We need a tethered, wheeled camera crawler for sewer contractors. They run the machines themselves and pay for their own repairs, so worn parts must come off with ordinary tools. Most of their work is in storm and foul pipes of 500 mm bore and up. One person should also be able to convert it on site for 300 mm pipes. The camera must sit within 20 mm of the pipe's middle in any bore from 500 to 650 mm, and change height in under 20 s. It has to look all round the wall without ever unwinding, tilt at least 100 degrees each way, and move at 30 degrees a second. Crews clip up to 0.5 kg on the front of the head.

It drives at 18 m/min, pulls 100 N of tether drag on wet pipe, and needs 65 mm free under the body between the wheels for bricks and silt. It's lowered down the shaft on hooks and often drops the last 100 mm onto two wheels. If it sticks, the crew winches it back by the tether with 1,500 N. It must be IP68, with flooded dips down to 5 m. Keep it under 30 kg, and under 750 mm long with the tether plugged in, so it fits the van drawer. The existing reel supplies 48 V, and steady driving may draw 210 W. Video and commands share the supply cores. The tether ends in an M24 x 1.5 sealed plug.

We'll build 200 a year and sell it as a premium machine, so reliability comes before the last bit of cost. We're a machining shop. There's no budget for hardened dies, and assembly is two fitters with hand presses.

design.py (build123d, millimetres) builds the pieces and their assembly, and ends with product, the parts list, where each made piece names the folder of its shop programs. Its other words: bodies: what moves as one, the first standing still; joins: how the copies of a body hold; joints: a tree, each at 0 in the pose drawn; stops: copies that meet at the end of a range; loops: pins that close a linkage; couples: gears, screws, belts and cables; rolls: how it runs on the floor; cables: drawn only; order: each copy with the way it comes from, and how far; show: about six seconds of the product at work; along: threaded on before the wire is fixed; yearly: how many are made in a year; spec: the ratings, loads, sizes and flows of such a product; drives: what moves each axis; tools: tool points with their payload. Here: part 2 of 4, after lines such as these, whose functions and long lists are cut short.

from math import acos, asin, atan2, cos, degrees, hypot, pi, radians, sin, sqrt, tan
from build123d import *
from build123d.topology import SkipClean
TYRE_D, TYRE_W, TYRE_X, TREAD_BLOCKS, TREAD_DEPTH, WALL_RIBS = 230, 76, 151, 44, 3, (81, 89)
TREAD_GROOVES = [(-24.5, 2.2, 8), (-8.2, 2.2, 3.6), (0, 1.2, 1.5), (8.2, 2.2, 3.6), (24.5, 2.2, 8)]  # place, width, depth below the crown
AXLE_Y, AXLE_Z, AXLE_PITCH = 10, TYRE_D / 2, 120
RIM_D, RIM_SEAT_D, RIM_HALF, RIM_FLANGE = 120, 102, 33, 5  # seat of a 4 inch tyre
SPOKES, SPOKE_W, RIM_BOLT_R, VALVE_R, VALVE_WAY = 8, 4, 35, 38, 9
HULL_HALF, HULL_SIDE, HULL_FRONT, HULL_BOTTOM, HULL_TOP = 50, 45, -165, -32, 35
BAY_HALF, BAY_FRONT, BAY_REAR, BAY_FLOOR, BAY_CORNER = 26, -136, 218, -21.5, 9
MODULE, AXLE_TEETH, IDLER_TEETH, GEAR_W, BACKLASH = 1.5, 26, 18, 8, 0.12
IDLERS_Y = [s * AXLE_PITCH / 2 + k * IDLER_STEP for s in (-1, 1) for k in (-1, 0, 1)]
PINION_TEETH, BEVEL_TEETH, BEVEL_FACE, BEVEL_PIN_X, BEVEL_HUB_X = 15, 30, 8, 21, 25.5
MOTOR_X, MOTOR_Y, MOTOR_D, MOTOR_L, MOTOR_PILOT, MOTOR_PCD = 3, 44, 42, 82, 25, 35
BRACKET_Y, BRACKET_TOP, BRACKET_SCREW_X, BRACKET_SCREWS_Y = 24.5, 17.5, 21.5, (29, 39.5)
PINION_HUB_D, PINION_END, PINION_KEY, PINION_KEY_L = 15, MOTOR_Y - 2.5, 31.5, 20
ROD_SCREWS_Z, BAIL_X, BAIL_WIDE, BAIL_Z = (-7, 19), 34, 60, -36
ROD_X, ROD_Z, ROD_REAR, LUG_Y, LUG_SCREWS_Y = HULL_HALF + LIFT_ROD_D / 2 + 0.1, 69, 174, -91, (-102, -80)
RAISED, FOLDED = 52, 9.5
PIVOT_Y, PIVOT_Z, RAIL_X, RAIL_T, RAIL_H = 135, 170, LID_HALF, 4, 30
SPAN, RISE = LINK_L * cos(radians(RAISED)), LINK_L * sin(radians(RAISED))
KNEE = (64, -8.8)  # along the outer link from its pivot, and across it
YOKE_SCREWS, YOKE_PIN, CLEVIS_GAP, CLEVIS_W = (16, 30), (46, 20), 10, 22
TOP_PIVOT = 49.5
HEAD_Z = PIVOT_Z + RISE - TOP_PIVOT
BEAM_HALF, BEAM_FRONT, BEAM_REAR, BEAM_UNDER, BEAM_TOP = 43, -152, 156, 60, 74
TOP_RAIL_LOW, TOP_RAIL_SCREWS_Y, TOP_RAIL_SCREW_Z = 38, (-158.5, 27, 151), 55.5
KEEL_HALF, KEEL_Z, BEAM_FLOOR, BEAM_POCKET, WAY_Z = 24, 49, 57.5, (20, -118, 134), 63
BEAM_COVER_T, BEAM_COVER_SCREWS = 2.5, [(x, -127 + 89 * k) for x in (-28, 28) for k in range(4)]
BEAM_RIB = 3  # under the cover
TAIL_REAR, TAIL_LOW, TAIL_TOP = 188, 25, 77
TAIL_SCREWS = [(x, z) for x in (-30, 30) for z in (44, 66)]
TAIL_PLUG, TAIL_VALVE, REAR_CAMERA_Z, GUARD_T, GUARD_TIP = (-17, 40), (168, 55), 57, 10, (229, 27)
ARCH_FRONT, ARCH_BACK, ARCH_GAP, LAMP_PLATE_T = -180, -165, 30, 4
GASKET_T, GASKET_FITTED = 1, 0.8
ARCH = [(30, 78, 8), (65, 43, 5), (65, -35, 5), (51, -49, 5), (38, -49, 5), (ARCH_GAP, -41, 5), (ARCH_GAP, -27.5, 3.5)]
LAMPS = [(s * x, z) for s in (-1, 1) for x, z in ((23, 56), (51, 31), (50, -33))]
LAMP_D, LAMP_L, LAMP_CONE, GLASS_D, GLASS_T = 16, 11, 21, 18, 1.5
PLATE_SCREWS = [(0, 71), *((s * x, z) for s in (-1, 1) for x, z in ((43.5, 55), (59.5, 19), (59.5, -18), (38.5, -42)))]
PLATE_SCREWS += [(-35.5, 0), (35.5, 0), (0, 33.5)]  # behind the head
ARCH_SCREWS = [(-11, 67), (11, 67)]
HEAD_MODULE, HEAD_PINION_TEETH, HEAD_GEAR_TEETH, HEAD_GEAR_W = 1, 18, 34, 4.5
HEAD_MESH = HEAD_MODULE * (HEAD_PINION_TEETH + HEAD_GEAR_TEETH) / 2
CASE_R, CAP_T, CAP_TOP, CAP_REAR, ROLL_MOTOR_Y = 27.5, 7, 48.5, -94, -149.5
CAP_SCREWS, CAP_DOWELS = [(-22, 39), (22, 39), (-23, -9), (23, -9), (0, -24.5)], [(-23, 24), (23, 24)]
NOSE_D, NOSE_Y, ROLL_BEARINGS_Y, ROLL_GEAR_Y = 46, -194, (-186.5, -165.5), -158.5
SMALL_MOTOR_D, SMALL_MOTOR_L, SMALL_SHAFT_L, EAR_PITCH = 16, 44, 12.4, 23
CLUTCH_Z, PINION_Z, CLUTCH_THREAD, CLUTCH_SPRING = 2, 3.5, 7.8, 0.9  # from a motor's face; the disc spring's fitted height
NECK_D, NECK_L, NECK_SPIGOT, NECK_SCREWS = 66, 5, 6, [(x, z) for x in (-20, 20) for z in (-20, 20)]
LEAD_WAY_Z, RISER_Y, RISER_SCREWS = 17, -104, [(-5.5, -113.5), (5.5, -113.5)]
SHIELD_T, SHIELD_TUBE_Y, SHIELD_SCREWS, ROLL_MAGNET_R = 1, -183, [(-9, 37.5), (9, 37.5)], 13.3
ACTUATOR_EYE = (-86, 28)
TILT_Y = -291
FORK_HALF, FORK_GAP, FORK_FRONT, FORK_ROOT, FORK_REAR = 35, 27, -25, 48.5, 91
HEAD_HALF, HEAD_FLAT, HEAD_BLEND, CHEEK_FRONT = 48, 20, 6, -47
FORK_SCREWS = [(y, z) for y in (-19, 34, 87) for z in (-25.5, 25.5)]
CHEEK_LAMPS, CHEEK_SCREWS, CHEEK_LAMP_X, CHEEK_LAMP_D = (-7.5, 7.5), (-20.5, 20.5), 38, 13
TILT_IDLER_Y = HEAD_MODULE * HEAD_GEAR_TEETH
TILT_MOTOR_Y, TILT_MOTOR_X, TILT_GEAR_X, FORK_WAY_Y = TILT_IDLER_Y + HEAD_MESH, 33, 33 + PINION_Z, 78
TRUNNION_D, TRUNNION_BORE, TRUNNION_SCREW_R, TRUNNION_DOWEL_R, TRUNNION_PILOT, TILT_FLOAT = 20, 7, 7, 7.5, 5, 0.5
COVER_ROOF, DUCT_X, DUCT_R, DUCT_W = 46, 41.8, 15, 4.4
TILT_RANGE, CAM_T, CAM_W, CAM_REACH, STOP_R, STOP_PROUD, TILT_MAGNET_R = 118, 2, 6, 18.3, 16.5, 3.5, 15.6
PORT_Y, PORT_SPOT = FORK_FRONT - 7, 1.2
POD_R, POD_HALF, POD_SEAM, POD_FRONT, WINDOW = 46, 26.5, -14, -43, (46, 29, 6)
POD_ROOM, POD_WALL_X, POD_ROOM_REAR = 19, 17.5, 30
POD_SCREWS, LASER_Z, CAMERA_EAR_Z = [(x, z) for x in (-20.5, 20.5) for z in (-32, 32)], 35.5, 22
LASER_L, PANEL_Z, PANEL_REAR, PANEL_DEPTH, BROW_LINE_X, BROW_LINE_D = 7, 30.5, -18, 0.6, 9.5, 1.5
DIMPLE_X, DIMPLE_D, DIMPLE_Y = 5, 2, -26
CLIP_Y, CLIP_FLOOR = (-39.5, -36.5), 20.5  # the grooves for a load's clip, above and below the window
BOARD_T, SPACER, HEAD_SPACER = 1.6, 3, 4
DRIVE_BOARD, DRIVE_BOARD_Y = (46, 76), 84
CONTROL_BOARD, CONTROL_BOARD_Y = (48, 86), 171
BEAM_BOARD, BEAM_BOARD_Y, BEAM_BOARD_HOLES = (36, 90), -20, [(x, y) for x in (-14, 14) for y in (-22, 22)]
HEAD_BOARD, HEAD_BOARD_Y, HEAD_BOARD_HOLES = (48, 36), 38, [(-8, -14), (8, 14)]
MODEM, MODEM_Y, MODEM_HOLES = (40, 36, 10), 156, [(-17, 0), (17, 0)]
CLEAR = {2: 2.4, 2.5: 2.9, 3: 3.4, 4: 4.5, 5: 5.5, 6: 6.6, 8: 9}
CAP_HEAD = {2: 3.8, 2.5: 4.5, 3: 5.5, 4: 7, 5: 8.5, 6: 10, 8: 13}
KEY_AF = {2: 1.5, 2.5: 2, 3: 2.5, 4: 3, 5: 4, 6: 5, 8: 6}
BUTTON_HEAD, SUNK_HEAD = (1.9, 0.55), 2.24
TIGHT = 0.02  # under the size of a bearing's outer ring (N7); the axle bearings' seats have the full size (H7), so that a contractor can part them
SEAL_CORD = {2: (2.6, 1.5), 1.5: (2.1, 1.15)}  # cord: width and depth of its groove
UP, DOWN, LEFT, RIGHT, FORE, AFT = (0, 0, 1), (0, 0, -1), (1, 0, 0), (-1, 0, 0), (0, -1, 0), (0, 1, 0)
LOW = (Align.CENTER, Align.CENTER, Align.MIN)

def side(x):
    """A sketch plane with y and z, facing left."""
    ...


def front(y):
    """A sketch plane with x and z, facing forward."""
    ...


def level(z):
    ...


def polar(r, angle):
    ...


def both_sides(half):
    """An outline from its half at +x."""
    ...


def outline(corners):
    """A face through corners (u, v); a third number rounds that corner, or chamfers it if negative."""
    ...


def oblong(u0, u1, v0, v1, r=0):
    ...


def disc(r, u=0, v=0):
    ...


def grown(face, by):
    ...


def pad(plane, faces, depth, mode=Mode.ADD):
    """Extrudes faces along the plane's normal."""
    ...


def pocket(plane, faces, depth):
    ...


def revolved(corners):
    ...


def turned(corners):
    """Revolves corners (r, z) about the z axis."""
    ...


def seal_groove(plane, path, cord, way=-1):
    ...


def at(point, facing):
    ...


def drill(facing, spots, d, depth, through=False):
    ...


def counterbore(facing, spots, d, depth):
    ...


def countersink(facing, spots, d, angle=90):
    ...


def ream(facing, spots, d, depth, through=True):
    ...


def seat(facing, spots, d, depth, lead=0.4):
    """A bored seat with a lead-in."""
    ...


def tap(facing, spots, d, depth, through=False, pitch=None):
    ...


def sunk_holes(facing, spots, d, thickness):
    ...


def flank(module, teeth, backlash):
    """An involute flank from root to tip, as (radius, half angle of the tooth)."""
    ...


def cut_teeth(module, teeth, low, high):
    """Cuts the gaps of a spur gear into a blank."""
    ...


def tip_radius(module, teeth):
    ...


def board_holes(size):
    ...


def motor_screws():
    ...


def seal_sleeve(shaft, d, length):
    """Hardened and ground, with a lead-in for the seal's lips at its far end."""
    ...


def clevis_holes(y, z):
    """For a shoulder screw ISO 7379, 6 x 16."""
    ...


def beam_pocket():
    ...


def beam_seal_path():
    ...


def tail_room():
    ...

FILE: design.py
def make_beam():
    block = BEAM_REAR - 10
    boss = TOP_RAIL_SCREWS_Y[1]
    with BuildPart() as beam:
        pad(front(BEAM_REAR), outline(both_sides([(BEAM_HALF, BEAM_UNDER), (BEAM_HALF, BEAM_TOP, -7)])), BEAM_REAR - BEAM_FRONT)
        pad(level(BEAM_UNDER), outline(both_sides([(KEEL_HALF, BEAM_FRONT), (KEEL_HALF, boss - 6, 3.5), (RAIL_X, boss - 6), (RAIL_X, boss + 6), (KEEL_HALF, boss + 6, 3.5), (KEEL_HALF, 76)])), KEEL_Z - BEAM_UNDER)
        pad(level(BEAM_UNDER), outline(both_sides([(KEEL_HALF, 76), (KEEL_HALF, block, 3.5), (RAIL_X, block), (RAIL_X, BEAM_REAR)])), BEAM_FLOOR - 2.5 - BEAM_UNDER)
        pad(level(BEAM_UNDER), oblong(-RAIL_X, RAIL_X, block, BEAM_REAR), TOP_RAIL_LOW - BEAM_UNDER)
        pocket(level(BEAM_FLOOR), beam_pocket(), BEAM_TOP - BEAM_FLOOR)
        seal_groove(level(BEAM_TOP), beam_seal_path(), 2)
        tap(UP, [(x, y, BEAM_TOP) for x, y in BEAM_COVER_SCREWS], 3, 6.5)
        tap(UP, [(x, BEAM_BOARD_Y + y, BEAM_FLOOR) for x, y in BEAM_BOARD_HOLES], 3, 5)
        drill(DOWN, [(0, RISER_Y, KEEL_Z)], 10, BEAM_FLOOR - KEEL_Z, True)  # the head's leads and their plugs
        drill(DOWN, [(x, y, KEEL_Z) for x, y in RISER_SCREWS], CLEAR[4], BEAM_FLOOR - KEEL_Z, True)
        drill(FORE, [(0, BEAM_FRONT, WAY_Z)], 8, BEAM_POCKET[1] - BEAM_FRONT, True)
        drill(FORE, [(x, BEAM_FRONT, z) for x, z in ARCH_SCREWS], CLEAR[4], BEAM_POCKET[1] - BEAM_FRONT, True)
        drill(AFT, [(0, BEAM_REAR, WAY_Z)], 10, BEAM_REAR - BEAM_POCKET[2], True)
        tap(AFT, [(x, BEAM_REAR, z) for x, z in TAIL_SCREWS], 4, 7.2)
        for s, facing in ((1, LEFT), (-1, RIGHT)):
            tap(facing, [(s * RAIL_X, y, TOP_RAIL_SCREW_Z) for y in TOP_RAIL_SCREWS_Y[1:]], 4, 7.5)
    return beam.part


def make_beam_cover():
    with BuildPart() as cover:
        pad(level(BEAM_TOP), oblong(-34, 34, BEAM_FRONT + 6, BEAM_REAR - 4, 4), BEAM_COVER_T)
        chamfer(cover.faces().sort_by(Axis.Z)[-1].edges(), 1.5)
        pad(level(BEAM_TOP), grown(beam_pocket(), -0.2), -BEAM_RIB)  # fills the pocket's mouth, and keeps the cover on its seal between the screws
        chamfer(cover.faces().sort_by(Axis.Z)[0].edges(), 0.5)
        sunk_holes(UP, [(x, y, BEAM_TOP + BEAM_COVER_T) for x, y in BEAM_COVER_SCREWS], 3, BEAM_COVER_T)
    return cover.part


def make_tail_block():
    with BuildPart() as tail:
        pad(front(TAIL_REAR), outline(both_sides([(BEAM_HALF, TAIL_LOW, -4), (BEAM_HALF, TAIL_TOP, -10)])), TAIL_REAR - BEAM_REAR)
        chamfer(tail.faces().sort_by(Axis.Y)[-1].edges(), 4)
        pocket(front(BEAM_REAR), tail_room(), -18)
        seal_groove(front(BEAM_REAR), grown(tail_room(), 2.1), 1.5)
        seat(AFT, [(0, TAIL_REAR, REAR_CAMERA_Z)], 20, TAIL_REAR - BEAM_REAR - 18)  # rear camera
        counterbore(AFT, [(x, TAIL_REAR, z) for x, z in TAIL_SCREWS], 7.5, 8)
        drill(AFT, [(x, TAIL_REAR, z) for x, z in TAIL_SCREWS], CLEAR[4], TAIL_REAR - BEAM_REAR, True)
        tap(AFT, [(TAIL_PLUG[0], TAIL_REAR, TAIL_PLUG[1])], 12, 19.5)  # opens into the room
        tap(LEFT, [(BEAM_HALF, *TAIL_VALVE)], 8, BEAM_HALF - 22, True)
    return tail.part


def make_cable_guard():  # in the flat: x is the crawler's y, and y the height
    corners = [(96, TOP_RAIL_LOW, 2), (96, 63, 2), (182, 65, 6), (222, 33, 8), (242, 30, 3), (234, -4, 2), (222, -4, 2), (186, 25, 8), (160, 27, 4), (158, TOP_RAIL_LOW, 4)]
    with BuildPart() as guard:
        pad(Plane.XY, outline(corners), GUARD_T)
        drill(UP, [(PIVOT_Y, TOP_PIVOT, GUARD_T)], CLEAR[5], GUARD_T, True)
        drill(UP, [(TOP_RAIL_SCREWS_Y[2], TOP_RAIL_SCREW_Z, GUARD_T)], CLEAR[4], GUARD_T, True)
        tap(DOWN, [(*GUARD_TIP, 0)], 4, GUARD_T, True)
    return guard.part


def roll_chamber():
    with BuildSketch(mode=Mode.PRIVATE) as chamber:
        Circle(19)
        add(oblong(-15.5, 15.5, 0, HEAD_MESH + 15, 9))
        fillet([v for v in chamber.vertices() if abs(hypot(v.X, v.Y) - 19) < 0.01 and v.Y > 1], 8)
    return chamber.face()


def way_seal_path():
    """Round the wires' way and the arch screws."""
    return grown(outline([*ARCH_SCREWS, (0, WAY_Z - 2)]), 4.4)


def riser_seal_path():
    """Round the riser and its screws."""
    return oblong(-9.7, 9.7, RISER_SCREWS[0][1] - 4.2, RISER_Y + 7.3, 4.2)


def make_lamp_housing():
    half = ARCH[1][0]
    chain = [(LAMPS[5]), (LAMPS[4]), (LAMPS[3]), (LAMPS[0]), (LAMPS[1]), (LAMPS[2])]
    with BuildPart() as housing:
        pad(front(ARCH_BACK), outline(both_sides(ARCH)), ARCH_BACK - ARCH_FRONT)
        pocket(front(ARCH_BACK), [disc(6, s * (half + 3.5), 26 - 17.5 * k) for s in (-1, 1) for k in range(4)], 9)  # cooling flutes
        pocket(front(ARCH_BACK), [oblong(s * (BAIL_X - 5.5), s * (BAIL_X + 6), -55, -25.5, 3.5) for s in (-1, 1)], 5)  # clears the bail's screws with the lift down
        pad(front(ARCH_FRONT), disc(NOSE_D / 2), ARCH_FRONT - NOSE_Y)
        pad(front(BEAM_FRONT), outline(both_sides([(CASE_R, -CASE_R, CASE_R), (CASE_R, TOP_RAIL_LOW, 3.5), (RAIL_X, TOP_RAIL_LOW), (RAIL_X, sum(ARCH[0][:2]) - RAIL_X), ARCH[0]])), BEAM_FRONT - ARCH_BACK)
        pocket(front(BEAM_FRONT), roll_chamber(), BEAM_FRONT - ROLL_GEAR_Y)
        pocket(front(BEAM_FRONT), disc(6.3, 0, HEAD_MESH), BEAM_FRONT - ROLL_GEAR_Y + 5)  # room for the clutch
        seal_groove(front(BEAM_FRONT), grown(roll_chamber(), 2.1), 1.5, 1)
        seal_groove(front(BEAM_FRONT), way_seal_path(), 1.5, 1)
        for a, b in zip(chain, chain[1:]):  # wire channel
            with BuildSketch(front(ARCH_FRONT)):
                SlotCenterPoint(((a[0] + b[0]) / 2, (a[1] + b[1]) / 2), b, 6.5)
            extrude(amount=-8, mode=Mode.SUBTRACT)
        pocket(front(ARCH_FRONT), oblong(-5.5, 5.5, LAMPS[0][1] - 4.5, WAY_Z + 4.5, 5.5), -LAMP_L)
        counterbore(FORE, [(x, ARCH_FRONT, z) for x, z in LAMPS], LAMP_D + 0.25, LAMP_L)
        seat(FORE, [(0, NOSE_Y, 0)], 40, 7)  # shaft seal 30 x 40 x 7
        seat(FORE, [(0, NOSE_Y + 7, 0)], 37 - TIGHT, ROLL_BEARINGS_Y[0] - NOSE_Y)  # bearing 6805
        seat(AFT, [(0, ROLL_GEAR_Y, 0)], 37 - TIGHT, 7)
        counterbore(FORE, [(0, ROLL_BEARINGS_Y[0] + 7, 0)], 34, ROLL_BEARINGS_Y[1] - ROLL_BEARINGS_Y[0] - 6.5)
        drill(FORE, [(0, ARCH_FRONT + LAMP_L, WAY_Z)], 8, BEAM_FRONT - ARCH_FRONT - LAMP_L, True)
        tap(FORE, [(x, ARCH_FRONT, z) for x, z in PLATE_SCREWS], 2.5, 6)
        tap(AFT, [(x, BEAM_FRONT, z) for x, z in ARCH_SCREWS], 4, 12.2)
        ream(AFT, [(x, BEAM_FRONT, z) for x, z in CAP_DOWELS], 2.97, 6, False)  # press fit
        tap(AFT, [(x, BEAM_FRONT, z) for x, z in CAP_SCREWS], 2.5, 6.5)
        for s, facing in ((1, LEFT), (-1, RIGHT)):
            tap(facing, [(s * RAIL_X, TOP_RAIL_SCREWS_Y[0], TOP_RAIL_SCREW_Z)], 4, 7.2)
    return housing.part


def lamp_plate_outline():
    return grown(outline(both_sides([*ARCH[:-1], (ARCH_GAP, CASE_R, ARCH_GAP)])), -1.5)


def make_lamp_plate():
    with BuildPart() as plate:
        pad(Plane.XY, lamp_plate_outline(), LAMP_PLATE_T)
        chamfer(plate.faces().sort_by(Axis.Z)[-1].edges(), 0.6)
        drill(UP, [(x, z, LAMP_PLATE_T) for x, z in LAMPS], LAMP_D - 1.5, LAMP_PLATE_T, True)
        countersink(UP, [(x, z, LAMP_PLATE_T) for x, z in LAMPS], LAMP_CONE, 120)
        counterbore(DOWN, [(x, z, 0) for x, z in LAMPS], GLASS_D + 0.25, GLASS_T)  # the glasses are bonded in
        sunk_holes(UP, [(x, z, LAMP_PLATE_T) for x, z in PLATE_SCREWS], 2.5, LAMP_PLATE_T)
    return plate.part


def make_lamp_gasket():
    with BuildPart() as gasket:
        pad(Plane.XY, lamp_plate_outline(), GASKET_T)
        pocket(Plane.XY, [disc(LAMP_D / 2 - 0.5, *p) for p in LAMPS] + [disc(CLEAR[2.5] / 2, *p) for p in PLATE_SCREWS], GASKET_T)
    return gasket.part


def make_motor_cap():
    """The leads run behind the shield, under the motor and up the riser into the beam."""
    back, ears, channel = BEAM_FRONT + CAP_T, ROLL_MOTOR_Y + 2, ROLL_MOTOR_Y + 3
    with BuildPart() as cap:
        pad(front(back), outline(both_sides([(CASE_R, -CASE_R, CASE_R), (CASE_R, CAP_TOP, 3)])), CAP_T)
        pad(front(CAP_REAR), outline(both_sides([(14, LEAD_WAY_Z - 5, 4), (14, KEEL_Z, 1)])), CAP_REAR - back)
        pad(front(ACTUATOR_EYE[0] + 7), [oblong(s * CLEVIS_GAP / 2, s * CLEVIS_W / 2, ACTUATOR_EYE[1] - 7, ACTUATOR_EYE[1] + 7) for s in (-1, 1)], ACTUATOR_EYE[0] + 7 - CAP_REAR)
        pocket(front(BEAM_FRONT), roll_chamber(), BEAM_FRONT - ROLL_MOTOR_Y)
        pocket(front(BEAM_FRONT), oblong(-15, 15, HEAD_MESH - 8.6, HEAD_MESH + 8.6, 7.5), BEAM_FRONT - ears)
        pocket(front(BEAM_FRONT), oblong(-4.5, 4.5, -ROLL_MAGNET_R - 4, LEAD_WAY_Z + 4.5, 4.5), BEAM_FRONT - channel)
        seal_groove(level(KEEL_Z), riser_seal_path(), 1.5)
        drill(FORE, [(0, channel, LEAD_WAY_Z)], 7, SMALL_MOTOR_L + 3)
        counterbore(FORE, [(0, ears, HEAD_MESH)], SMALL_MOTOR_D + 0.25, SMALL_MOTOR_L + 7)
        tap(FORE, [(s * EAR_PITCH / 2, ears, HEAD_MESH) for s in (-1, 1)], 2, 4.8)
        tap(FORE, [(x, ROLL_MOTOR_Y, z) for x, z in SHIELD_SCREWS], 2, 5.6)
        drill(FORE, [(x, BEAM_FRONT, z) for x, z in CAP_SCREWS], CLEAR[2.5], CAP_T, True)
        ream(FORE, [(x, BEAM_FRONT, z) for x, z in CAP_DOWELS], 3.03, CAP_T)
        drill(UP, [(0, RISER_Y, KEEL_Z)], 10, KEEL_Z - HEAD_MESH - 6, True)
        tap(UP, [(x, y, KEEL_Z) for x, y in RISER_SCREWS], 4, 8.7)
        clevis_holes(*ACTUATOR_EYE)
    return cap.part


def make_lead_shield():  # keeps the leads off the gears and the spindle, and holds the slip ring's core still
    length = ROLL_MOTOR_Y - SHIELD_TUBE_Y
    with BuildPart() as shield:
        pad(Plane.XY, grown(roll_chamber(), -0.3), SHIELD_T)
        add(revolved([(0, 0), (5.5, 0), (5.5, length, -0.3), (0, length)]))
        pocket(Plane.XY, oblong(-4.2, 4.2, -2.1, 2.1, 1), length)
        pocket(Plane.XY, [disc(2.5, 0, HEAD_MESH), *(disc(2.3, s * EAR_PITCH / 2, HEAD_MESH) for s in (-1, 1)), *(disc(CLEAR[2] / 2, *p) for p in SHIELD_SCREWS)], SHIELD_T)
    return shield.part


# ---------------------------------------------------------------- head
NECK_Y = TILT_Y + FORK_REAR
SPINDLE_GEAR, SPINDLE_LAND = ROLL_GEAR_Y - NECK_Y, ROLL_BEARINGS_Y[0] - NECK_Y
ROLL_GEAR_L, SPINDLE_BORE, NECK_BORE = 5, 12.6, 19


def make_spindle():  # along z from the back of the fork
    clip = SPINDLE_GEAR + ROLL_GEAR_L
    with BuildPart() as spindle:
        turned([(SPINDLE_BORE / 2, -NECK_SPIGOT, -0.3), (11.98, -NECK_SPIGOT, -0.5), (11.98, 0), (NECK_D / 2, 0, -0.5), (NECK_D / 2, NECK_L, -0.5), (12.5, NECK_L), (12.5, SPINDLE_GEAR - 0.1, -0.4),
                (9.99, SPINDLE_GEAR - 0.1), (9.99, clip), (9.5, clip), (9.5, clip + 1.3), (9.99, clip + 1.3), (9.99, clip + 2.5, -0.3), (SPINDLE_BORE / 2, clip + 2.5, -0.8)])  # groove DIN 471, 20
        pocket(side(8.2), oblong(-1.5, 1.5, SPINDLE_GEAR + 0.3, clip + 6, 1.5), 3)  # keyway 3 x 3, smaller than DIN 6885 for the thin wall
        drill(UP, [(x, y, NECK_L) for x, y in NECK_SCREWS], CLEAR[4], NECK_L, True)
        tap(LEFT, [(11.98, 0, -NECK_SPIGOT / 2)], 3, 6, True)  # holds the slip ring
    return spindle.part


def make_spindle_sleeve():
    return seal_sleeve(25, 30, SPINDLE_LAND - NECK_L)


def head_gear_blank(teeth, bore, hub, below, above):
    """Teeth from z = 0, with a hub below and above them."""
    r, top = tip_radius(HEAD_MODULE, teeth), HEAD_GEAR_W
    under = [(bore / 2, -below, -0.2), (hub / 2, -below), (hub / 2, 0)] if below else [(bore / 2, 0, -0.2)]
    over = [(hub / 2, top), (hub / 2, top + above), (bore / 2, top + above, -0.2)] if above else [(bore / 2, top, -0.2)]
    turned([*under, (r, 0), (r, top), *over])
    cut_teeth(HEAD_MODULE, teeth, 0, top)


def trunnion_screws():
    return [polar(TRUNNION_SCREW_R, 120 * k) for k in range(3)]


def trunnion_dowel():
    return polar(TRUNNION_DOWEL_R, 60)


def make_roll_gear():
    with BuildPart() as gear:
        head_gear_blank(HEAD_GEAR_TEETH, 20, 28, ROLL_GEAR_L - HEAD_GEAR_W, 0)
        pocket(level(HEAD_GEAR_W - ROLL_GEAR_L), oblong(0, 11.4, -1.5, 1.5), ROLL_GEAR_L)  # keyway 3 x 3
        counterbore(UP, [(-ROLL_MAGNET_R, 0, HEAD_GEAR_W)], 3.05, 2)  # magnet of the home switch
    return gear.part


def make_tilt_gear():
    with BuildPart() as gear:
        head_gear_blank(HEAD_GEAR_TEETH, 10, 0, 0, 0)
        drill(UP, [(x, y, HEAD_GEAR_W) for x, y in trunnion_screws()], 2.2, HEAD_GEAR_W, True)
        ream(DOWN, [(*trunnion_dowel(), 0)], 2.53, HEAD_GEAR_W)
    return gear.part


def make_tilt_idler():
    with BuildPart() as gear:
        head_gear_blank(HEAD_GEAR_TEETH, 4, 9, TILT_GEAR_X - FORK_HALF - 0.1, 0)
    return gear.part


def make_head_pinion():
    with BuildPart() as gear:
        head_gear_blank(HEAD_PINION_TEETH, 6, 0, 0, 0)
    return gear.part


def shaft_section(play=0):
    """Of a head motor's shaft, with its flat."""
    return (disc(1.5 + play) - oblong(1 + play, 2, -2, 2)).faces()[0]


def make_clutch_hub():
    """A nut and a disc spring press the pinion against the flange. The nut is set so that it slips at 0.8 N m, 1.5 N m at the axis,
    and is then locked on the hub's thread, because the spring drags on it whenever the pinion slips."""
    with BuildPart() as hub:
        turned([(0, CLUTCH_Z), (6.5, CLUTCH_Z), (6.5, PINION_Z), (2.98, PINION_Z), (2.98, CLUTCH_THREAD), (3, CLUTCH_THREAD + 0.3), (3, SMALL_SHAFT_L, -0.5), (0, SMALL_SHAFT_L)])  # thread M6
        pocket(Plane.XY, shaft_section(0.02), SMALL_SHAFT_L)
    return hub.part


def stop_pins():
    """As (y, z), where the cam's finger meets them."""
    return [polar(STOP_R, s * (TILT_RANGE + degrees(asin((CAM_W + 3) / 2 / STOP_R)))) for s in (-1, 1)]


def make_stop_cam():  # its finger points aft and carries the magnet of the home switch
    with BuildSketch(mode=Mode.PRIVATE) as shape:
        Circle(TRUNNION_D / 2 + 0.5)
        add(oblong(-CAM_REACH, 0, -CAM_W / 2, CAM_W / 2, 1))
        fillet([v for v in shape.vertices() if abs(hypot(v.X, v.Y) - TRUNNION_D / 2 - 0.5) < 0.01 and v.X < 0 and abs(v.Y) > 1], 2)
    with BuildPart() as cam:
        pad(Plane.XY, shape.face(), CAM_T)
        drill(UP, [(0, 0, CAM_T)], 10.2, CAM_T, True)
        drill(UP, [(x, y, CAM_T) for x, y in trunnion_screws()], 2.2, CAM_T, True)
        drill(UP, [(-TILT_MAGNET_R, 0, CAM_T)], 3.1, CAM_T, True)
        ream(DOWN, [(*trunnion_dowel(), 0)], 2.53, CAM_T)
    return cam.part


TRUNNION_SEAT, TRUNNION_COLLAR, TRUNNION_SEAL_X = POD_HALF - TRUNNION_PILOT, FORK_HALF + TILT_FLOAT, POD_HALF - 2.25


def make_trunnion():
    """Bottoms in the pod, inside an O-ring, and slides in its bearing. The left one locates the pod on a shim; the right one floats on a wave washer.
    A dowel through it takes the torque from the gear or the cam to the pod."""
    r = TRUNNION_D / 2 - 0.01  # g6
    with BuildPart() as trunnion:
        turned([(TRUNNION_BORE / 2, TRUNNION_SEAT, -0.5), (r - 0.4, TRUNNION_SEAT), (r, TRUNNION_SEAT + 1), (r, TRUNNION_COLLAR), (12, TRUNNION_COLLAR), (12, TILT_GEAR_X, -0.2),
                (4.98, TILT_GEAR_X), (4.98, TILT_GEAR_X + 2, -0.3), (TRUNNION_BORE / 2, TILT_GEAR_X + 2, -0.3)])
        drill(UP, [(x, y, TILT_GEAR_X) for x, y in trunnion_screws()], 2.2, TILT_GEAR_X - TRUNNION_SEAT, True)
        ream(UP, [(*trunnion_dowel(), TILT_GEAR_X)], 2.48, TILT_GEAR_X - TRUNNION_SEAT)  # press fit
    return trunnion.part


def cover_room():
    return outline([(-19, -19, 19), (FORK_REAR - 6, -19, 7), (FORK_REAR - 6, 19, 7), (-19, 19, 19)])


def make_fork():
    with BuildPart() as fork:
        pad(front(FORK_REAR), oblong(-FORK_HALF, FORK_HALF, -FORK_HALF, FORK_HALF, -2), FORK_REAR - FORK_FRONT)
        pocket(level(-FORK_HALF), oblong(-FORK_GAP, FORK_GAP, 2 * FORK_FRONT, FORK_ROOT, 5.5), 2 * FORK_HALF)
        pocket(side(FORK_HALF), oblong(TILT_MOTOR_Y - 8.5, TILT_MOTOR_Y + 8.5, -15.5, 15.5, 7), TILT_MOTOR_X - 2 - FORK_HALF)
        seal_groove(front(FORK_REAR), disc(14.5), 1.5, 1)
        for s, facing in ((1, LEFT), (-1, RIGHT)):
            seat(facing, [(s * FORK_HALF, 0, 0)], 27 - TIGHT, 4)  # bearing 6704
            seat(facing, [(s * (FORK_HALF - 4), 0, 0)], 24, 3, 0.3)  # seal 20 x 24 x 3
            drill(facing, [(s * (FORK_GAP + 1), 0, 0)], TRUNNION_D + 0.5, 1, True)
            tap(facing, [(s * FORK_HALF, y, z) for y, z in FORK_SCREWS], 2.5, 5.3)
        drill(LEFT, [(TILT_MOTOR_X - 2, TILT_MOTOR_Y, 0)], SMALL_MOTOR_D + 0.25, TILT_MOTOR_X - 2 + FORK_HALF, True)
        drill(LEFT, [(FORK_HALF, FORK_WAY_Y, 0)], 10, 2 * FORK_HALF, True)
        tap(LEFT, [(TILT_MOTOR_X - 2, TILT_MOTOR_Y, s * EAR_PITCH / 2) for s in (-1, 1)], 2, 4.8)
        tap(LEFT, [(FORK_HALF, TILT_IDLER_Y, 0)], 3, 5.3)
        tap(RIGHT, [(-FORK_HALF, HEAD_BOARD_Y - y, z) for y, z in HEAD_BOARD_HOLES], 2, 5)
        ream(RIGHT, [(-FORK_HALF, y, z) for y, z in stop_pins()], 2.97, 8 - STOP_PROUD, False)  # press fit
        seat(AFT, [(0, FORK_REAR, 0)], 24, NECK_BORE)
        tap(AFT, [(x, FORK_REAR, z) for x, z in NECK_SCREWS], 4, 8.2)
        drill(UP, [(0, FORK_WAY_Y, FORK_HALF)], 4, FORK_HALF - 11, True)
        tap(UP, [(0, FORK_WAY_Y, FORK_HALF)], 8, 10)
    return fork.part


def head_section(inner):
    """The section of a fork cover or cheek, bevelled above and below."""
    reach = HEAD_HALF + HEAD_FLAT
    top = min(reach - inner, FORK_HALF)
    edge = [(reach - top, top)] if reach - top > inner else []
    upper = [(HEAD_HALF, HEAD_FLAT, HEAD_BLEND), *edge, (inner, top)]
    return outline([*upper, *((x, -z, *blend) for x, z, *blend in reversed(upper))])


COVER_SEAT_X = FORK_HALF + 3.5


def make_fork_cover():
    with BuildPart() as cover:
        pad(front(FORK_REAR), head_section(FORK_HALF), FORK_REAR - FORK_FRONT)
        pad(side(HEAD_HALF), oblong(-22, 20, -13, 13, 7), 2)
        chamfer(cover.faces().sort_by(Axis.X)[-1].edges(), 1.2)
        pocket(side(FORK_HALF), cover_room(), COVER_ROOF - FORK_HALF)
        seal_groove(side(FORK_HALF), grown(cover_room(), 2.1), 1.5, 1)
        counterbore(LEFT, [(HEAD_HALF, y, z) for y, z in FORK_SCREWS], 4.8, HEAD_HALF - COVER_SEAT_X)
        drill(RIGHT, [(FORK_HALF, y, z) for y, z in FORK_SCREWS], CLEAR[2.5], COVER_SEAT_X - FORK_HALF, True)
        drill(FORE, [(CHEEK_WAY_X, FORK_FRONT, 0)], 5.5, 7, True)
        tap(FORE, [(CHEEK_SCREW_X, FORK_FRONT, z) for z in CHEEK_SCREWS], 2.5, 6.8)
    return cover.part


def make_lead_duct():
    """Lies under the left cover's roof, and takes the lamps' leads over the tilt gears: from its chimney in the fork's cross way, round the gears' screws, to the cheek."""
    floor, opening, spigot = DUCT_X + 1, DUCT_R - DUCT_W / 2 - 1.6, FORK_HALF - 2
    path = outline([(-DUCT_R, -DUCT_R, DUCT_R), (FORK_WAY_Y, -DUCT_R, 9), (FORK_WAY_Y, DUCT_R, 9), (-DUCT_R, DUCT_R, DUCT_R)])
    with BuildPart() as duct:
        pad(side(DUCT_X), grown(cover_room(), -0.3), COVER_ROOF - DUCT_X)
        pocket(side(DUCT_X), oblong(-opening, TILT_MOTOR_Y + opening, -opening, opening, opening), COVER_ROOF - DUCT_X)
        pad(side(spigot), disc(4.7, FORK_WAY_Y), DUCT_X - spigot)
        pad(side(DUCT_X), [disc(2, TILT_IDLER_Y / 2, s * DUCT_R) for s in (-1, 1)], FORK_HALF + 0.3 - DUCT_X)  # feet between the gears
        pocket(side(floor), (grown(path, DUCT_W / 2) - grown(path, -DUCT_W / 2)).faces()[0], COVER_ROOF - floor)
        pocket(side(floor), oblong(FORK_FRONT, -DUCT_R, -4, 4), COVER_ROOF - floor)
        pocket(side(spigot), disc(3.3, FORK_WAY_Y), COVER_ROOF - spigot)
    return duct.part


CHEEK_WAY_X, CHEEK_SCREW_X, CHEEK_LAMP_L, CHEEK_GROOVES, CHEEK_GROOVE_W = 42, 38.5, 10, (2, 5, 8), 1.5
CHEEK_BACK, LEAD_ROOM_X = FORK_FRONT - GASKET_FITTED, 43.5


def cheek_window():
    return oblong(CHEEK_LAMP_X - 7.5, CHEEK_LAMP_X + 7.5, -15.5, 15.5, 7.5)

def make_cheek():
    with BuildPart() as cheek:
        pad(front(CHEEK_BACK), head_section(FORK_GAP), CHEEK_BACK - CHEEK_FRONT)
        chamfer([e for e in cheek.faces().sort_by(Axis.Y)[0].edges() if e.center().X > FORK_HALF], 1.5)
        pocket(side(FORK_GAP), [outline([(CHEEK_FRONT, s * 27), (CHEEK_FRONT + 9, s * 36), (CHEEK_FRONT, s * 36)]) for s in (-1, 1)], HEAD_HALF)
        for y in CHEEK_GROOVES:
            band = oblong(FORK_GAP + 1, 60, -40, 40) - Pos(-0.8, 0) * head_section(FORK_GAP)
            pocket(front(FORK_FRONT - y), band.faces()[0], CHEEK_GROOVE_W)
        pocket(front(CHEEK_FRONT), cheek_window(), -3)
        pocket(front(FORK_FRONT), oblong(FORK_HALF + 1.5, LEAD_ROOM_X, -10, 10, 3.5), FORK_FRONT - CHEEK_FRONT - 3 - CHEEK_LAMP_L)  # room for the leads
        counterbore(FORE, [(CHEEK_LAMP_X, CHEEK_FRONT + 3, z) for z in CHEEK_LAMPS], CHEEK_LAMP_D + 0.25, CHEEK_LAMP_L)
        counterbore(FORE, [(CHEEK_SCREW_X, CHEEK_FRONT, z) for z in CHEEK_SCREWS], 5.5, 3)
        drill(FORE, [(CHEEK_SCREW_X, CHEEK_FRONT, z) for z in CHEEK_SCREWS], CLEAR[2.5], FORK_FRONT - CHEEK_FRONT, True)
        counterbore(LEFT, [(HEAD_HALF, PORT_Y, 0)], 7, PORT_SPOT)  # seat of the sealing screw, below the grooves
        tap(LEFT, [(HEAD_HALF - PORT_SPOT, PORT_Y, 0)], 3, HEAD_HALF - PORT_SPOT - LEAD_ROOM_X, True)  # leak-test port
    return cheek.part


def make_cheek_gasket():
    with BuildPart() as gasket:
        pad(Plane.XY, grown(head_section(FORK_GAP), -0.3), GASKET_T)
        pocket(Plane.XY, [disc(2.3, CHEEK_WAY_X), *(disc(CLEAR[2.5] / 2, CHEEK_SCREW_X, z) for z in CHEEK_SCREWS)], GASKET_T)
    return gasket.part


def pod_room():
    return outline(both_sides([(5, -39, 5.5), (POD_ROOM, -17, 5.5), (POD_ROOM, 17, 5.5), (5, 39, 5.5)]))


def ball(r):
    return Rot(90, 0, 0) * Solid.make_sphere(r)


def make_pod_shell():
    wall, (groove_w, groove_depth) = TRUNNION_SEAT - POD_WALL_X, SEAL_CORD[1.5]
    with BuildPart() as shell:
        add(ball(POD_R))
        pad(front(POD_SEAM), oblong(-POD_HALF, POD_HALF, -50, 50), -70, Mode.INTERSECT)
        pocket(front(POD_SEAM), pod_room(), -5)
        pocket(front(POD_SEAM), oblong(-POD_WALL_X, POD_WALL_X, -17, 17, 5.5), POD_SEAM - POD_ROOM_REAR)
        seal_groove(front(POD_SEAM), grown(pod_room(), 2.1), 1.5)
        for s, facing in ((1, LEFT), (-1, RIGHT)):
            seat(facing, [(s * POD_HALF, 0, 0)], TRUNNION_D, TRUNNION_PILOT, 0.3)
            drill(facing, [(s * TRUNNION_SEAT, 0, 0)], TRUNNION_BORE, wall, True)
            tap(facing, [(s * TRUNNION_SEAT, s * y, z) for y, z in trunnion_screws()], 2, wall, True)
            ream(facing, [(s * TRUNNION_SEAT, s * y, z) for y, z in [trunnion_dowel()]], 2.53, wall)
            pocket(side(s * TRUNNION_SEAL_X - groove_w / 2), disc(TRUNNION_D / 2 + groove_depth), groove_w)  # for the O-ring round the trunnion
        tap(FORE, [(x, POD_SEAM, z) for x, z in POD_SCREWS], 2.5, 7)
        tap(FORE, [(0, POD_SEAM + 5, s * CAMERA_EAR_Z) for s in (-1, 1)], 2, 4.8)
        drill(FORE, [(0, POD_SEAM + 5, POD_R - 13)], 4, 11)
        counterbore(UP, [(0, 0, POD_R)], 7, PORT_SPOT)
        tap(UP, [(0, 0, POD_R - PORT_SPOT)], 3, 5)  # leak-test port
        drill(UP, [(0, 0, POD_R - PORT_SPOT)], 2, 11, True)
    return shell.part


def window(inset=0):
    w, h, r = WINDOW
    return oblong(inset - w / 2, w / 2 - inset, inset - h / 2, h / 2 - inset, max(r - inset, 3.5))


def brow_lines():
    """The paths of the ball that engraves the four fine lines from the window to the laser panels."""
    off = BROW_LINE_D / 2 - 0.35
    r = sqrt((POD_R + off) ** 2 - BROW_LINE_X ** 2)
    way = [(POD_FRONT - off, WINDOW[1] / 2 - 1.5), (POD_FRONT - off, 20.2), *((-sqrt(r * r - z * z), z) for z in (24.2, 28, PANEL_Z + 1.5))]
    return [FilletPolyline(*((x, y, s * z) for y, z in way), radius=3, mode=Mode.PRIVATE).wire() for x in (-BROW_LINE_X, BROW_LINE_X) for s in (-1, 1)]


def make_pod_front():
    brow, lines = POD_FRONT + 15, brow_lines()
    with BuildPart() as panels:
        pad(front(PANEL_REAR), [outline(both_sides([(13, s * PANEL_Z, 2), (9, s * POD_R)])) for s in (-1, 1)], 30)
        add(ball(POD_R - PANEL_DEPTH), mode=Mode.SUBTRACT)
    with BuildPart() as face:
        add(ball(POD_R))
        add(panels.part, mode=Mode.SUBTRACT)
        loft([front(y) * oblong(-POD_HALF, POD_HALF, -half, half, -corner) for y, half, corner in ((brow, 32, 11), (POD_FRONT, 20, 6))], ruled=True)
        pad(front(POD_SEAM), oblong(-POD_HALF, POD_HALF, -50, 50), POD_SEAM - POD_FRONT, Mode.INTERSECT)
        pocket(front(POD_FRONT), window(), -4)
        pocket(front(POD_FRONT), window(4), -10)
        pocket(front(POD_SEAM), oblong(-POD_ROOM, POD_ROOM, -17, 17, 5.5), POD_SEAM - POD_FRONT - 7)
        for s in (1, -1):
            pocket(level(s * CLIP_FLOOR), oblong(-POD_R, POD_R, *CLIP_Y), s * 20)
        drill(AFT, [(0, POD_SEAM, s * LASER_Z) for s in (-1, 1)], 3.5, 20, True)
        counterbore(AFT, [(0, POD_SEAM, s * LASER_Z) for s in (-1, 1)], 6.1, LASER_L)
        counterbore(FORE, [(x, POD_SEAM - 20, z) for x, z in POD_SCREWS], 5, 14)
        counterbore(FORE, [(DIMPLE_X, DIMPLE_Y - 4, s * LASER_Z) for s in (-1, 1)], DIMPLE_D, 4)  # the dimple beside each laser
        drill(AFT, [(x, POD_SEAM, z) for x, z in POD_SCREWS], CLEAR[2.5], 6, True)
        for line in lines:
            sweep(Plane(origin=line @ 0, z_dir=line % 0) * disc(BROW_LINE_D / 2), line, mode=Mode.SUBTRACT)
    return face.part


def make_window_frame():
    with BuildPart() as frame:
        pad(Plane.XY, window(0.1), 2)
        pocket(Plane.XY, window(3.5), 2)
    return frame.part


# ---------------------------------------------------------------- boards
def board_outline(size):
    return oblong(-size[0] / 2, size[0] / 2, -size[1] / 2, size[1] / 2, 3)


def board(size, holes, d):
    with BuildPart() as pcb:
        pad(Plane.XY, board_outline(size), BOARD_T)
        pocket(Plane.XY, [disc(d / 2, *p) for p in holes], BOARD_T)
    return pcb.part


def make_drive_board():
    return board(DRIVE_BOARD, board_holes(DRIVE_BOARD), 3.2)


def make_control_board():
    return board(CONTROL_BOARD, board_holes(CONTROL_BOARD), 3.2)


def make_beam_board():
    return board(BEAM_BOARD, BEAM_BOARD_HOLES, 3.2)


def make_head_board():
    return board(HEAD_BOARD, HEAD_BOARD_HOLES, 2.2)


# ---------------------------------------------------------------- bought parts
def bought(corners, *cuts):
    with BuildPart() as part:
        add(revolved(corners))
        for face, low, depth in cuts:
            pocket(level(low), face, depth)
    return part.part


def sleeve(inner, outer, length, low=0):
    return bought([(inner / 2, low), (outer / 2, low), (outer / 2, low + length), (inner / 2, low + length)])


def hexagon(flats):
    return outline([polar(flats / sqrt(3), 60 * k) for k in range(6)])


def shank(d, length):
    return [(0, -length), (d / 2, -length, -0.1 * d)]


def cap_screw(d, length):
    return bought([*shank(d, length), (d / 2, 0), (CAP_HEAD[d] / 2, 0), (CAP_HEAD[d] / 2, d, -0.08 * d), (0, d)], (hexagon(KEY_AF[d]), d, -0.55 * d))


def button_screw(d, length):
    r, h = BUTTON_HEAD[0] * d / 2, BUTTON_HEAD[1] * d
    return bought([*shank(d, length), (d / 2, 0), (r, 0), (r, 0.15 * h), (0.72 * r, 0.8 * h, 0.6 * d), (0.41 * r, h), (0, h)], (hexagon(0.62 * d), h, -0.45 * d))


def flanged_screw(d, length):
    r, h = BUTTON_HEAD[0] * d / 2, BUTTON_HEAD[1] * d
    return bought([*shank(d, length), (d / 2, 0), (1.18 * d, 0), (1.18 * d, 0.2 * d, 0.1 * d), (0.95 * r, 0.2 * d), (0.72 * r, 0.85 * h, 0.4 * d), (0.41 * r, h), (0, h)], (hexagon(0.62 * d), h, -0.45 * d))


def hex_screw(d, length, flats, height):
    with BuildPart() as screw:
        add(revolved([*shank(d, length), (d / 2, 0), (0, 0)]))
        pad(Plane.XY, hexagon(flats), height)
    return screw.part


def nut(d, flats, height):
    return pane((hexagon(flats) - disc(d / 2)).faces()[0], height)


def sunk_screw(d, length):
    r = SUNK_HEAD * d / 2
    return bought([*shank(d, length), (d / 2, d / 2 - r), (r, 0), (0, 0)], (hexagon(0.62 * d), 0, -0.45 * d))


def set_screw(d, length):
    return bought([*shank(d, length), (d / 2, 0), (0, 0)], (hexagon(d / 2), 0, -length / 2))


def shoulder_screw(d, length, thread, reach):
    r = d / 2 - 0.025
    return bought([*shank(thread, length + reach), (thread / 2, -length), (r, -length), (r, 0), (0.82 * d, 0), (0.82 * d, 0.65 * d, -0.3), (0, 0.65 * d)], (hexagon(d / 2), 0.65 * d, -0.4 * d))


def dowel(d, length):
    return bought([(0, 0), (d / 2, 0, -0.3), (d / 2, length, -0.3), (0, length)])


def key(width, length, square=False):
    with BuildPart() as part:
        pad(Plane.XY, oblong(-length / 2, length / 2, -width / 2, width / 2, 0 if square else width / 2), width)
    return part.part


def inner_ring(bore, outer, width):
    r = (bore + 0.32 * (outer - bore)) / 2
    return bought([(bore / 2, 0, -0.3), (r, 0), (r, width), (bore / 2, width, -0.3)])


def outer_ring(bore, outer, width):
    r, race = (bore + 0.32 * (outer - bore)) / 2 + 0.03, (outer - 0.3 * (outer - bore)) / 2
    return bought([(r, 0.3), (race, 0.3), (race, 0), (outer / 2, 0, -0.3), (outer / 2, width, -0.3), (race, width), (race, width - 0.3), (r, width - 0.3)])


def lip_seal(shaft, outer, width):
    """Two lips back to back, for the water outside and the gas inside, each drawn 0.2 into the shaft."""
    r, heel = shaft / 2, outer / 2 - 0.3 * (outer - shaft) / 2
    half = [(r + 0.5, 0.42), (r - 0.2, 0.2), (r + 0.6, 0.08), (r + 1.1, 0.4), (heel, 0.4), (heel, 0), (outer / 2, 0)]
    return bought([*((u, v * width) for u, v in half), *((u, (1 - v) * width) for u, v in reversed(half))])


def o_ring(path, cord):
    wire = path.outer_wire()
    with BuildPart() as part:
        with BuildSketch(Plane(origin=wire @ 0, z_dir=wire % 0)):
            Circle(cord / 2)
        sweep(path=wire)
    return part.part


def tyre_section():
    """The section of the 9 x 3.00-4 tyre, as (r, z)."""
    r, w, bead = TYRE_D / 2, TYRE_W / 2, RIM_HALF - RIM_FLANGE
    half = [(RIM_SEAT_D / 2, bead), (RIM_D / 2 + 0.5, bead), (61.5, w - 5.5), (79, w + 1, 70), (r - 20, w - 1.5), (r - 19, w - 0.7), (r - 12, w - 3), (r - 7, w - 8), (r - 4.2, 24.5), (r - 0.5, 8.2), (r, 0.3)]
    return [*half, *((p[0], -p[1], *p[2:]) for p in reversed(half))]


def tyre_room(inset):
    r, w = TYRE_D / 2 - 8 - inset, TYRE_W / 2 - 5 - inset
    half = [(RIM_SEAT_D / 2 + inset, w - 12), (82, w, 14), (r - 8, w - 3, 10), (r, 10, 20)]
    return [*half, *((p[0], -p[1], *p[2:]) for p in reversed(half))]


def make_tyre():
    r = TYRE_D / 2
    wave = [(2, -40), (2, -24.5), (-1.5, -17), (1, -8.2)]
    wave += [(u, -z) for u, z in reversed(wave)]
    floor = [(r - 17.5, -39), (r - 17.5, -35.5), (r - 6.6, -24.5), (r - TREAD_DEPTH, -8.2)]
    floor += [(u, -z) for u, z in reversed(floor)]
    with BuildSketch() as section:
        add(outline(tyre_section()))
        add([disc(1, 65, s * (TYRE_W / 2 - 4.2)) for s in (-1, 1)])  # bead on the wall
        add([disc(0.8, ring, s * (TYRE_W / 2 - 1.2)) for ring in WALL_RIBS for s in (-1, 1)])
        add(outline(tyre_room(0)), mode=Mode.SUBTRACT)
        add([oblong(r - depth, r + 1, z - w / 2, z + w / 2) for z, w, depth in TREAD_GROOVES], mode=Mode.SUBTRACT)
    with BuildPart() as gap:
        pad(side(r - 18), outline([*((u - 1.3, z) for u, z in wave), *((u + 1.3, z) for u, z in reversed(wave))]), 20)
        pad(front(10), outline([*floor, (r + 2, 39), (r + 2, -39)]), 20, Mode.INTERSECT)
    with BuildPart() as tyre:
        revolve(Rot(0, 0, 180 / TREAD_BLOCKS) * (Plane.XZ * section.face()), Axis.Z)
    with SkipClean():
        return tyre.part.cut(*(Rot(0, 0, 360 / TREAD_BLOCKS * k) * gap.part for k in range(TREAD_BLOCKS)))


def make_inner_tube():
    with BuildPart() as tube:
        add(revolved(tyre_room(0)))
        add(revolved(tyre_room(1.2)), mode=Mode.SUBTRACT)
        with Locations(Rot(0, 0, 45) * Pos(VALVE_R, 0, 5)):  # angled valve
            Cylinder(3, RIM_SEAT_D / 2 + 0.6 - VALVE_R, rotation=(0, 90, 0), align=LOW)
            add(revolved([(0, -3.5), (3.6, -3.5, 1), (3.6, 7), (4.5, 7), (4.5, 15, 1.5), (0, 15)]))
    return tube.part


def bevel_teeth(teeth, mate):
    """Straight bevel teeth round z, the apex at the origin, one tooth toward -x."""
    cone, reach = atan2(teeth, mate), MODULE * hypot(teeth, mate) / 2
    virtual = teeth / cos(cone)
    root, points = flank(MODULE, virtual, 0.2)
    corners = [polar(root - 0.8, -points[0][1]), *(polar(r, -a) for r, a in points), *(polar(r, a) for r, a in reversed(points)), polar(root - 0.8, points[0][1])]
    heel = Plane(origin=(0, 0, reach / cos(cone)), x_dir=(cos(cone), 0, -sin(cone)), z_dir=(sin(cone), 0, cos(cone)))
    big = [heel.from_local_coords(p) for p in corners]
    toe = 1 - BEVEL_FACE / reach
    tooth = Solid.make_loft([Wire.make_polygon([p * f for p in big]) for f in (toe, 1)], ruled=True)
    foot = heel.from_local_coords((root, 0))
    return [Rot(0, 0, 180 + 360 / teeth * k) * tooth for k in range(teeth)], (foot.X, foot.Z), toe


def make_bevel_wheel():
    teeth, (r, z), toe = bevel_teeth(BEVEL_TEETH, PINION_TEETH)
    end = BEVEL_HUB_X - MOTOR_X
    with BuildPart() as gear:
        add(revolved([(6, z * toe + 1.2), (r * toe - 1, z * toe + 1.2), (r * toe - 0.1, z * toe), (r + 0.1, z), (r - 0.7, z + 2), (11, z + 2), (11, end), (6, end)]))
        add(teeth)
        with Locations((0, 0, BEVEL_PIN_X - MOTOR_X)):
            Cylinder(2, 24, rotation=(0, 90, 0), mode=Mode.SUBTRACT)
    return gear.part


def make_bevel_pinion():  # its shoulder bears on the inner ring of the 6902
    teeth, (r, z), toe = bevel_teeth(PINION_TEETH, BEVEL_TEETH)
    hub = (PINION_HUB_D + 0.011) / 2  # m5, pressed into its bearings
    with BuildPart() as gear:
        add(revolved([(4, z * toe - 0.1), (r * toe, z * toe - 0.1), (r + 0.05, z + 0.1), (9.4, z + 0.8), (9.4, BRACKET_Y), (hub, BRACKET_Y), (hub, PINION_END, -0.4), (4, PINION_END, -0.3)]))
        add(teeth)
        pocket(Plane.XY, oblong(-5, 0, -1, 1), PINION_END)  # keyway DIN 6885, 2 x 2
    return gear.part


def make_drive_motor():  # its shaft points to -z
    r = MOTOR_D / 2
    with BuildPart() as motor:
        add(revolved([(4.05, -2), (MOTOR_PILOT / 2 - 0.02, -2), (MOTOR_PILOT / 2 - 0.02, 0), (r, 0, -0.5), (r, 46), (r - 1, 46), (r - 1, 48), (r, 48), (r, MOTOR_L - 6), (r - 3, MOTOR_L - 6), (r - 3, MOTOR_L, -1), (0, MOTOR_L), (0, 12), (8.05, 12), (8.05, 7.95), (4.05, 7.95)]))
        pocket(Plane.XY, [disc(2, x - MOTOR_X, z) for x, z in motor_screws()], 8)
    return motor.part


def make_drive_shaft():
    with BuildPart() as shaft:
        add(revolved([(0, -25), (4, -25, -0.4), (4, 8), (8, 8), (8, 11.9), (0, 11.9)]))  # ends in the last planet carrier
        pocket(side(-2.8), oblong(-1, 1, PINION_KEY - MOTOR_Y - PINION_KEY_L / 2, PINION_KEY - MOTOR_Y + PINION_KEY_L / 2, 1), -2)  # keyway DIN 6885, 2 x 2
    return shaft.part


def make_small_motor():  # its shaft points to +z
    r = SMALL_MOTOR_D / 2
    with BuildPart() as motor:
        add(revolved([(0, -2 - SMALL_MOTOR_L), (r, -2 - SMALL_MOTOR_L, -0.5), (r, 0), (1.55, 0), (1.55, -8), (0, -8)]))
        pad(level(-2), (oblong(-14.5, 14.5, -r - 0.1, r + 0.1, 7) - disc(4)).faces()[0], 2)
        pocket(level(-2), [disc(1.1, s * EAR_PITCH / 2) for s in (-1, 1)], 2)
    return motor.part


def make_small_shaft():
    return bought([(0, -7.9), (1.5, -7.9), (1.5, SMALL_SHAFT_L, -0.2), (0, SMALL_SHAFT_L)], (oblong(1, 2, -2, 2), CLUTCH_Z, SMALL_SHAFT_L))


def link_point(along, across, angle):
    """A point of the inner links, as (y, z) in the beam."""
    a = radians(angle)
    return PIVOT_Y - along * cos(a) + across * sin(a), TOP_PIVOT - along * sin(a) - across * cos(a)


def actuator_length(angle):
    return hypot(*(p - q for p, q in zip(link_point(*YOKE_PIN, angle), ACTUATOR_EYE)))


ACTUATOR_L, ACTUATOR_NOSE, ACTUATOR_TUBE = actuator_length(RAISED), 38, 164
STROKE = ACTUATOR_L - actuator_length(FOLDED)
ROD_EYE = link_point(*YOKE_PIN, RAISED)
ACTUATOR_WAY = Vector(0, ROD_EYE[0] - ACTUATOR_EYE[0], ROD_EYE[1] - ACTUATOR_EYE[1]).normalized()


def eye(z, toward):
    pad(side(0.2 - CLEVIS_GAP / 2), (outline([(-6, z - 6 * toward, 6), (6, z - 6 * toward, 6), (6, z + 11 * toward), (-6, z + 11 * toward)]) - disc(4, 0, z)).faces()[0], CLEVIS_GAP - 0.4)


ACTUATOR_PLUG, ACTUATOR_PLUG_L = at((9, 0, 16), (0.4, -0.15, 0.9)), 24


def make_actuator_motor():
    fins = [p for k in range(5) for p in ((13, 14 + 4.5 * k), (11.8, 14 + 4.5 * k), (11.8, 15.8 + 4.5 * k), (13, 15.8 + 4.5 * k))]
    with BuildPart() as motor:
        add(revolved([(0, 10), (13, 10, -1), *fins, (13, ACTUATOR_NOSE), (0, ACTUATOR_NOSE)]))
        add(ACTUATOR_PLUG * revolved([(0, 0), (4, 0), (4, ACTUATOR_PLUG_L, 0.6), (0, ACTUATOR_PLUG_L)]))
        eye(0, 1)
    return motor.part


def make_actuator_tube():
    step = ACTUATOR_NOSE + 58
    return bought([(0, ACTUATOR_NOSE), (13, ACTUATOR_NOSE), (13, step, -1), (11.5, step), (11.5, ACTUATOR_TUBE, 2), (6.05, ACTUATOR_TUBE), (6.05, ACTUATOR_TUBE - 40 - STROKE), (0, ACTUATOR_TUBE - 40 - STROKE)])


def make_actuator_rod():
    with BuildPart() as rod:
        add(revolved([(0, ACTUATOR_TUBE - 40), (6, ACTUATOR_TUBE - 40), (6, ACTUATOR_L - 15, -1), (4.7, ACTUATOR_L - 15), (4.7, ACTUATOR_L - 10), (0, ACTUATOR_L - 10)]))
        eye(ACTUATOR_L, -1)
    return rod.part


def make_gland():
    with BuildPart() as gland:
        add(revolved([(3.5, -8), (6, -8), (6, 5.5), (8.4, 5.5), (8.4, 17, 3), (6, 22), (3.5, 22)]))
        pad(Plane.XY, (hexagon(15) - disc(5)).faces()[0], 3.5)
    return gland.part


def make_fill_valve():
    with BuildPart() as valve:
        add(revolved([*shank(8, 7), (4, 0), (6.5, 0), (6.5, 1.5), (0, 1.5)]))
        pad(level(1.5), hexagon(11), 4.5)
    return valve.part


PLUG_ELBOW, PLUG_REACH, TETHER_PLUG_L, SLIP_RING_END, NECK_PLUG_L = 16, 44, 70, 21, 6
PLUG_BOOT = Pos(0, 0, PLUG_ELBOW) * Rot(0, 0, 25) * Rot(-50, 0, 0)  # points down and to the right


def make_tail_plug():
    with BuildPart() as plug:
        add(revolved([(3, -10), (6, -10), (6, 0), (9.5, 0), (9.5, PLUG_ELBOW + 8, 6), (0, PLUG_ELBOW + 8), (0, -4), (3, -4)]))
        with Locations(PLUG_BOOT):
            add(revolved([(0, 0), (8.8, 0), (8.8, PLUG_REACH - 10, 3), (5.5, PLUG_REACH), (0, PLUG_REACH)]))
    return plug.part


def make_tether_plug():
    return bought([(12, 11), (15, 11, -1), (15, 32, -1), (11, 32), (11, 48), (8.5, TETHER_PLUG_L), (0, TETHER_PLUG_L), (0, 22), (12, 22)])


def lamp(d, length):
    r = d / 2
    return bought([(0, -length), (r, -length), (r, 0), (r - 0.8, 0), (2.4, 2.5 - length), (1.8, 2.5 - length), (1.8, 4.6 - length, 1.7), (0, 4.6 - length)])


def pane(face, thickness):
    with BuildPart() as glass:
        pad(Plane.XY, face, thickness)
    return glass.part


CAMERA_FRONT, CAMERA_REAR = -35, 26


def make_camera():
    with BuildPart() as camera:
        pad(front(CAMERA_REAR), oblong(-15, 15, -16, 16, 3), CAMERA_REAR - CAMERA_FRONT)
        pad(front(POD_SEAM + 5), oblong(-4, 4, -CAMERA_EAR_Z - 3.5, CAMERA_EAR_Z + 3.5, 3), 2)
        pocket(front(POD_SEAM + 5), [disc(1.1, 0, s * CAMERA_EAR_Z) for s in (-1, 1)], 2)
        with Locations(at((0, CAMERA_FRONT, 0), FORE)):
            add(revolved([(0, 0), (10, 0), (10, 3), (8.5, 3), (7.5, 1), (4, 2.2, 9), (0, 2.2)]))
    return camera.part


def make_modem():
    w, length, h = MODEM
    with BuildPart() as modem:
        pad(Plane.XY, oblong(-w / 2, w / 2, -length / 2, length / 2, 2), BOARD_T)
        pad(Plane.XY, oblong(-13, 13, -length / 2, length / 2, 1), h)
        pocket(Plane.XY, [disc(1.7, *p) for p in MODEM_HOLES], BOARD_T)
    return modem.part


def make_slip_ring_body():
    return bought([(0, -NECK_SPIGOT), (6.25, -NECK_SPIGOT), (6.25, 15), (2.55, 15), (2.55, 13), (4.05, 13), (4.05, 3), (0, 3)])


def make_slip_ring_core():
    return bought([(0, 3.05), (4, 3.05), (4, 12.95), (2.5, 12.95), (2.5, SLIP_RING_END, -0.4), (0, SLIP_RING_END)], *((oblong(1.9 * s, 3 * s, -3, 3), SLIP_RING_END, -5) for s in (-1, 1)))


def make_disc_spring():  # as fitted
    return bought([(3.1, CLUTCH_SPRING - 0.7), (5.9, 0), (6.25, 0), (6.25, 0.7), (3.45, CLUTCH_SPRING), (3.1, CLUTCH_SPRING)])


def make_wave_washer():  # three waves, as fitted
    t = 0.2
    with BuildPart() as washer:
        loft([Rot(0, 0, a) * Rot(90, 0, 0) * Pos(0, (TILT_FLOAT - t) * sin(radians(1.5 * a)) ** 2) * oblong(TRUNNION_D / 2 + 0.1, 12, 0, t) for a in range(10, 360, 10)])
    return washer.part


def make_circlip():
    return bought([(9.5, 0), (12.6, 0), (12.6, 1.2), (9.5, 1.2)], (oblong(-14, -8, -1.5, 1.5), 0, 1.2))


# ---------------------------------------------------------------- places
HULL, BEAM = Pos(0, AXLE_Y, AXLE_Z), Pos(0, 0, HEAD_Z)
HEAD = BEAM * Pos(0, TILT_Y, 0)
SIDES = (1, -1)  # left, right
HALVES = (HULL, HULL * Rot(0, 0, 180))
TOP_Z, CROSS = PIVOT_Z + RISE, (PIVOT_Y - SPAN / 2, PIVOT_Z + RISE / 2)
KNEE_AT = tuple(p + q + r for p, q, r in zip((PIVOT_Y, PIVOT_Z), polar(KNEE[0], 180 - RAISED), polar(KNEE[1], 270 - RAISED)))


def out(s, x, y, z=0):
    """On side s, with z pointing outward."""
    return Location(Plane(origin=(s * x, y, z), x_dir=(0, s, 0), z_dir=(s, 0, 0)))


def inward(s, x, y, z=0):
    return out(-s, -x, y, z)


def flat(s, x, thickness):
    """For a plate that lies the same way round on both sides."""
    return side(x if s > 0 else -x - thickness).location


END_AXLES = [HULL * out(s, 0, y) * Rot(0, 0, 2 * 360 / AXLE_TEETH) for s in SIDES for y in (-AXLE_PITCH, AXLE_PITCH)]
MIDDLE_AXLES = [HULL * out(s, 0, 0) for s in SIDES]
AXLES = END_AXLES + MIDDLE_AXLES
IDLERS = [HULL * out(s, 0, y) * Rot(0, 0, 180 / IDLER_TEETH * (k % 3 != 1)) for s in SIDES for k, y in enumerate(IDLERS_Y)]
MOTORS = [half * front(0).location * Pos(MOTOR_X, 0, 0) for half in HALVES]
ROD_PLATES = [HULL * front(HULL_FRONT).location * Pos(s * BAIL_X, 0) for s in SIDES] + [HULL * out(s, HULL_HALF, ROD_REAR, sum(ROD_SCREWS_Z)) * Rot(0, 0, 180) for s in SIDES]
MODEM_AT = HULL * Pos(0, MODEM_Y, HULL_TOP) * Rot(0, 180, 0)
BOARDS = [half * Pos(0, -DRIVE_BOARD_Y, HULL_TOP - SPACER) * Rot(0, 180, 0) for half in HALVES] + [HULL * Pos(0, CONTROL_BOARD_Y, BAY_FLOOR + SPACER), BEAM * Pos(0, BEAM_BOARD_Y, BEAM_FLOOR + SPACER)]
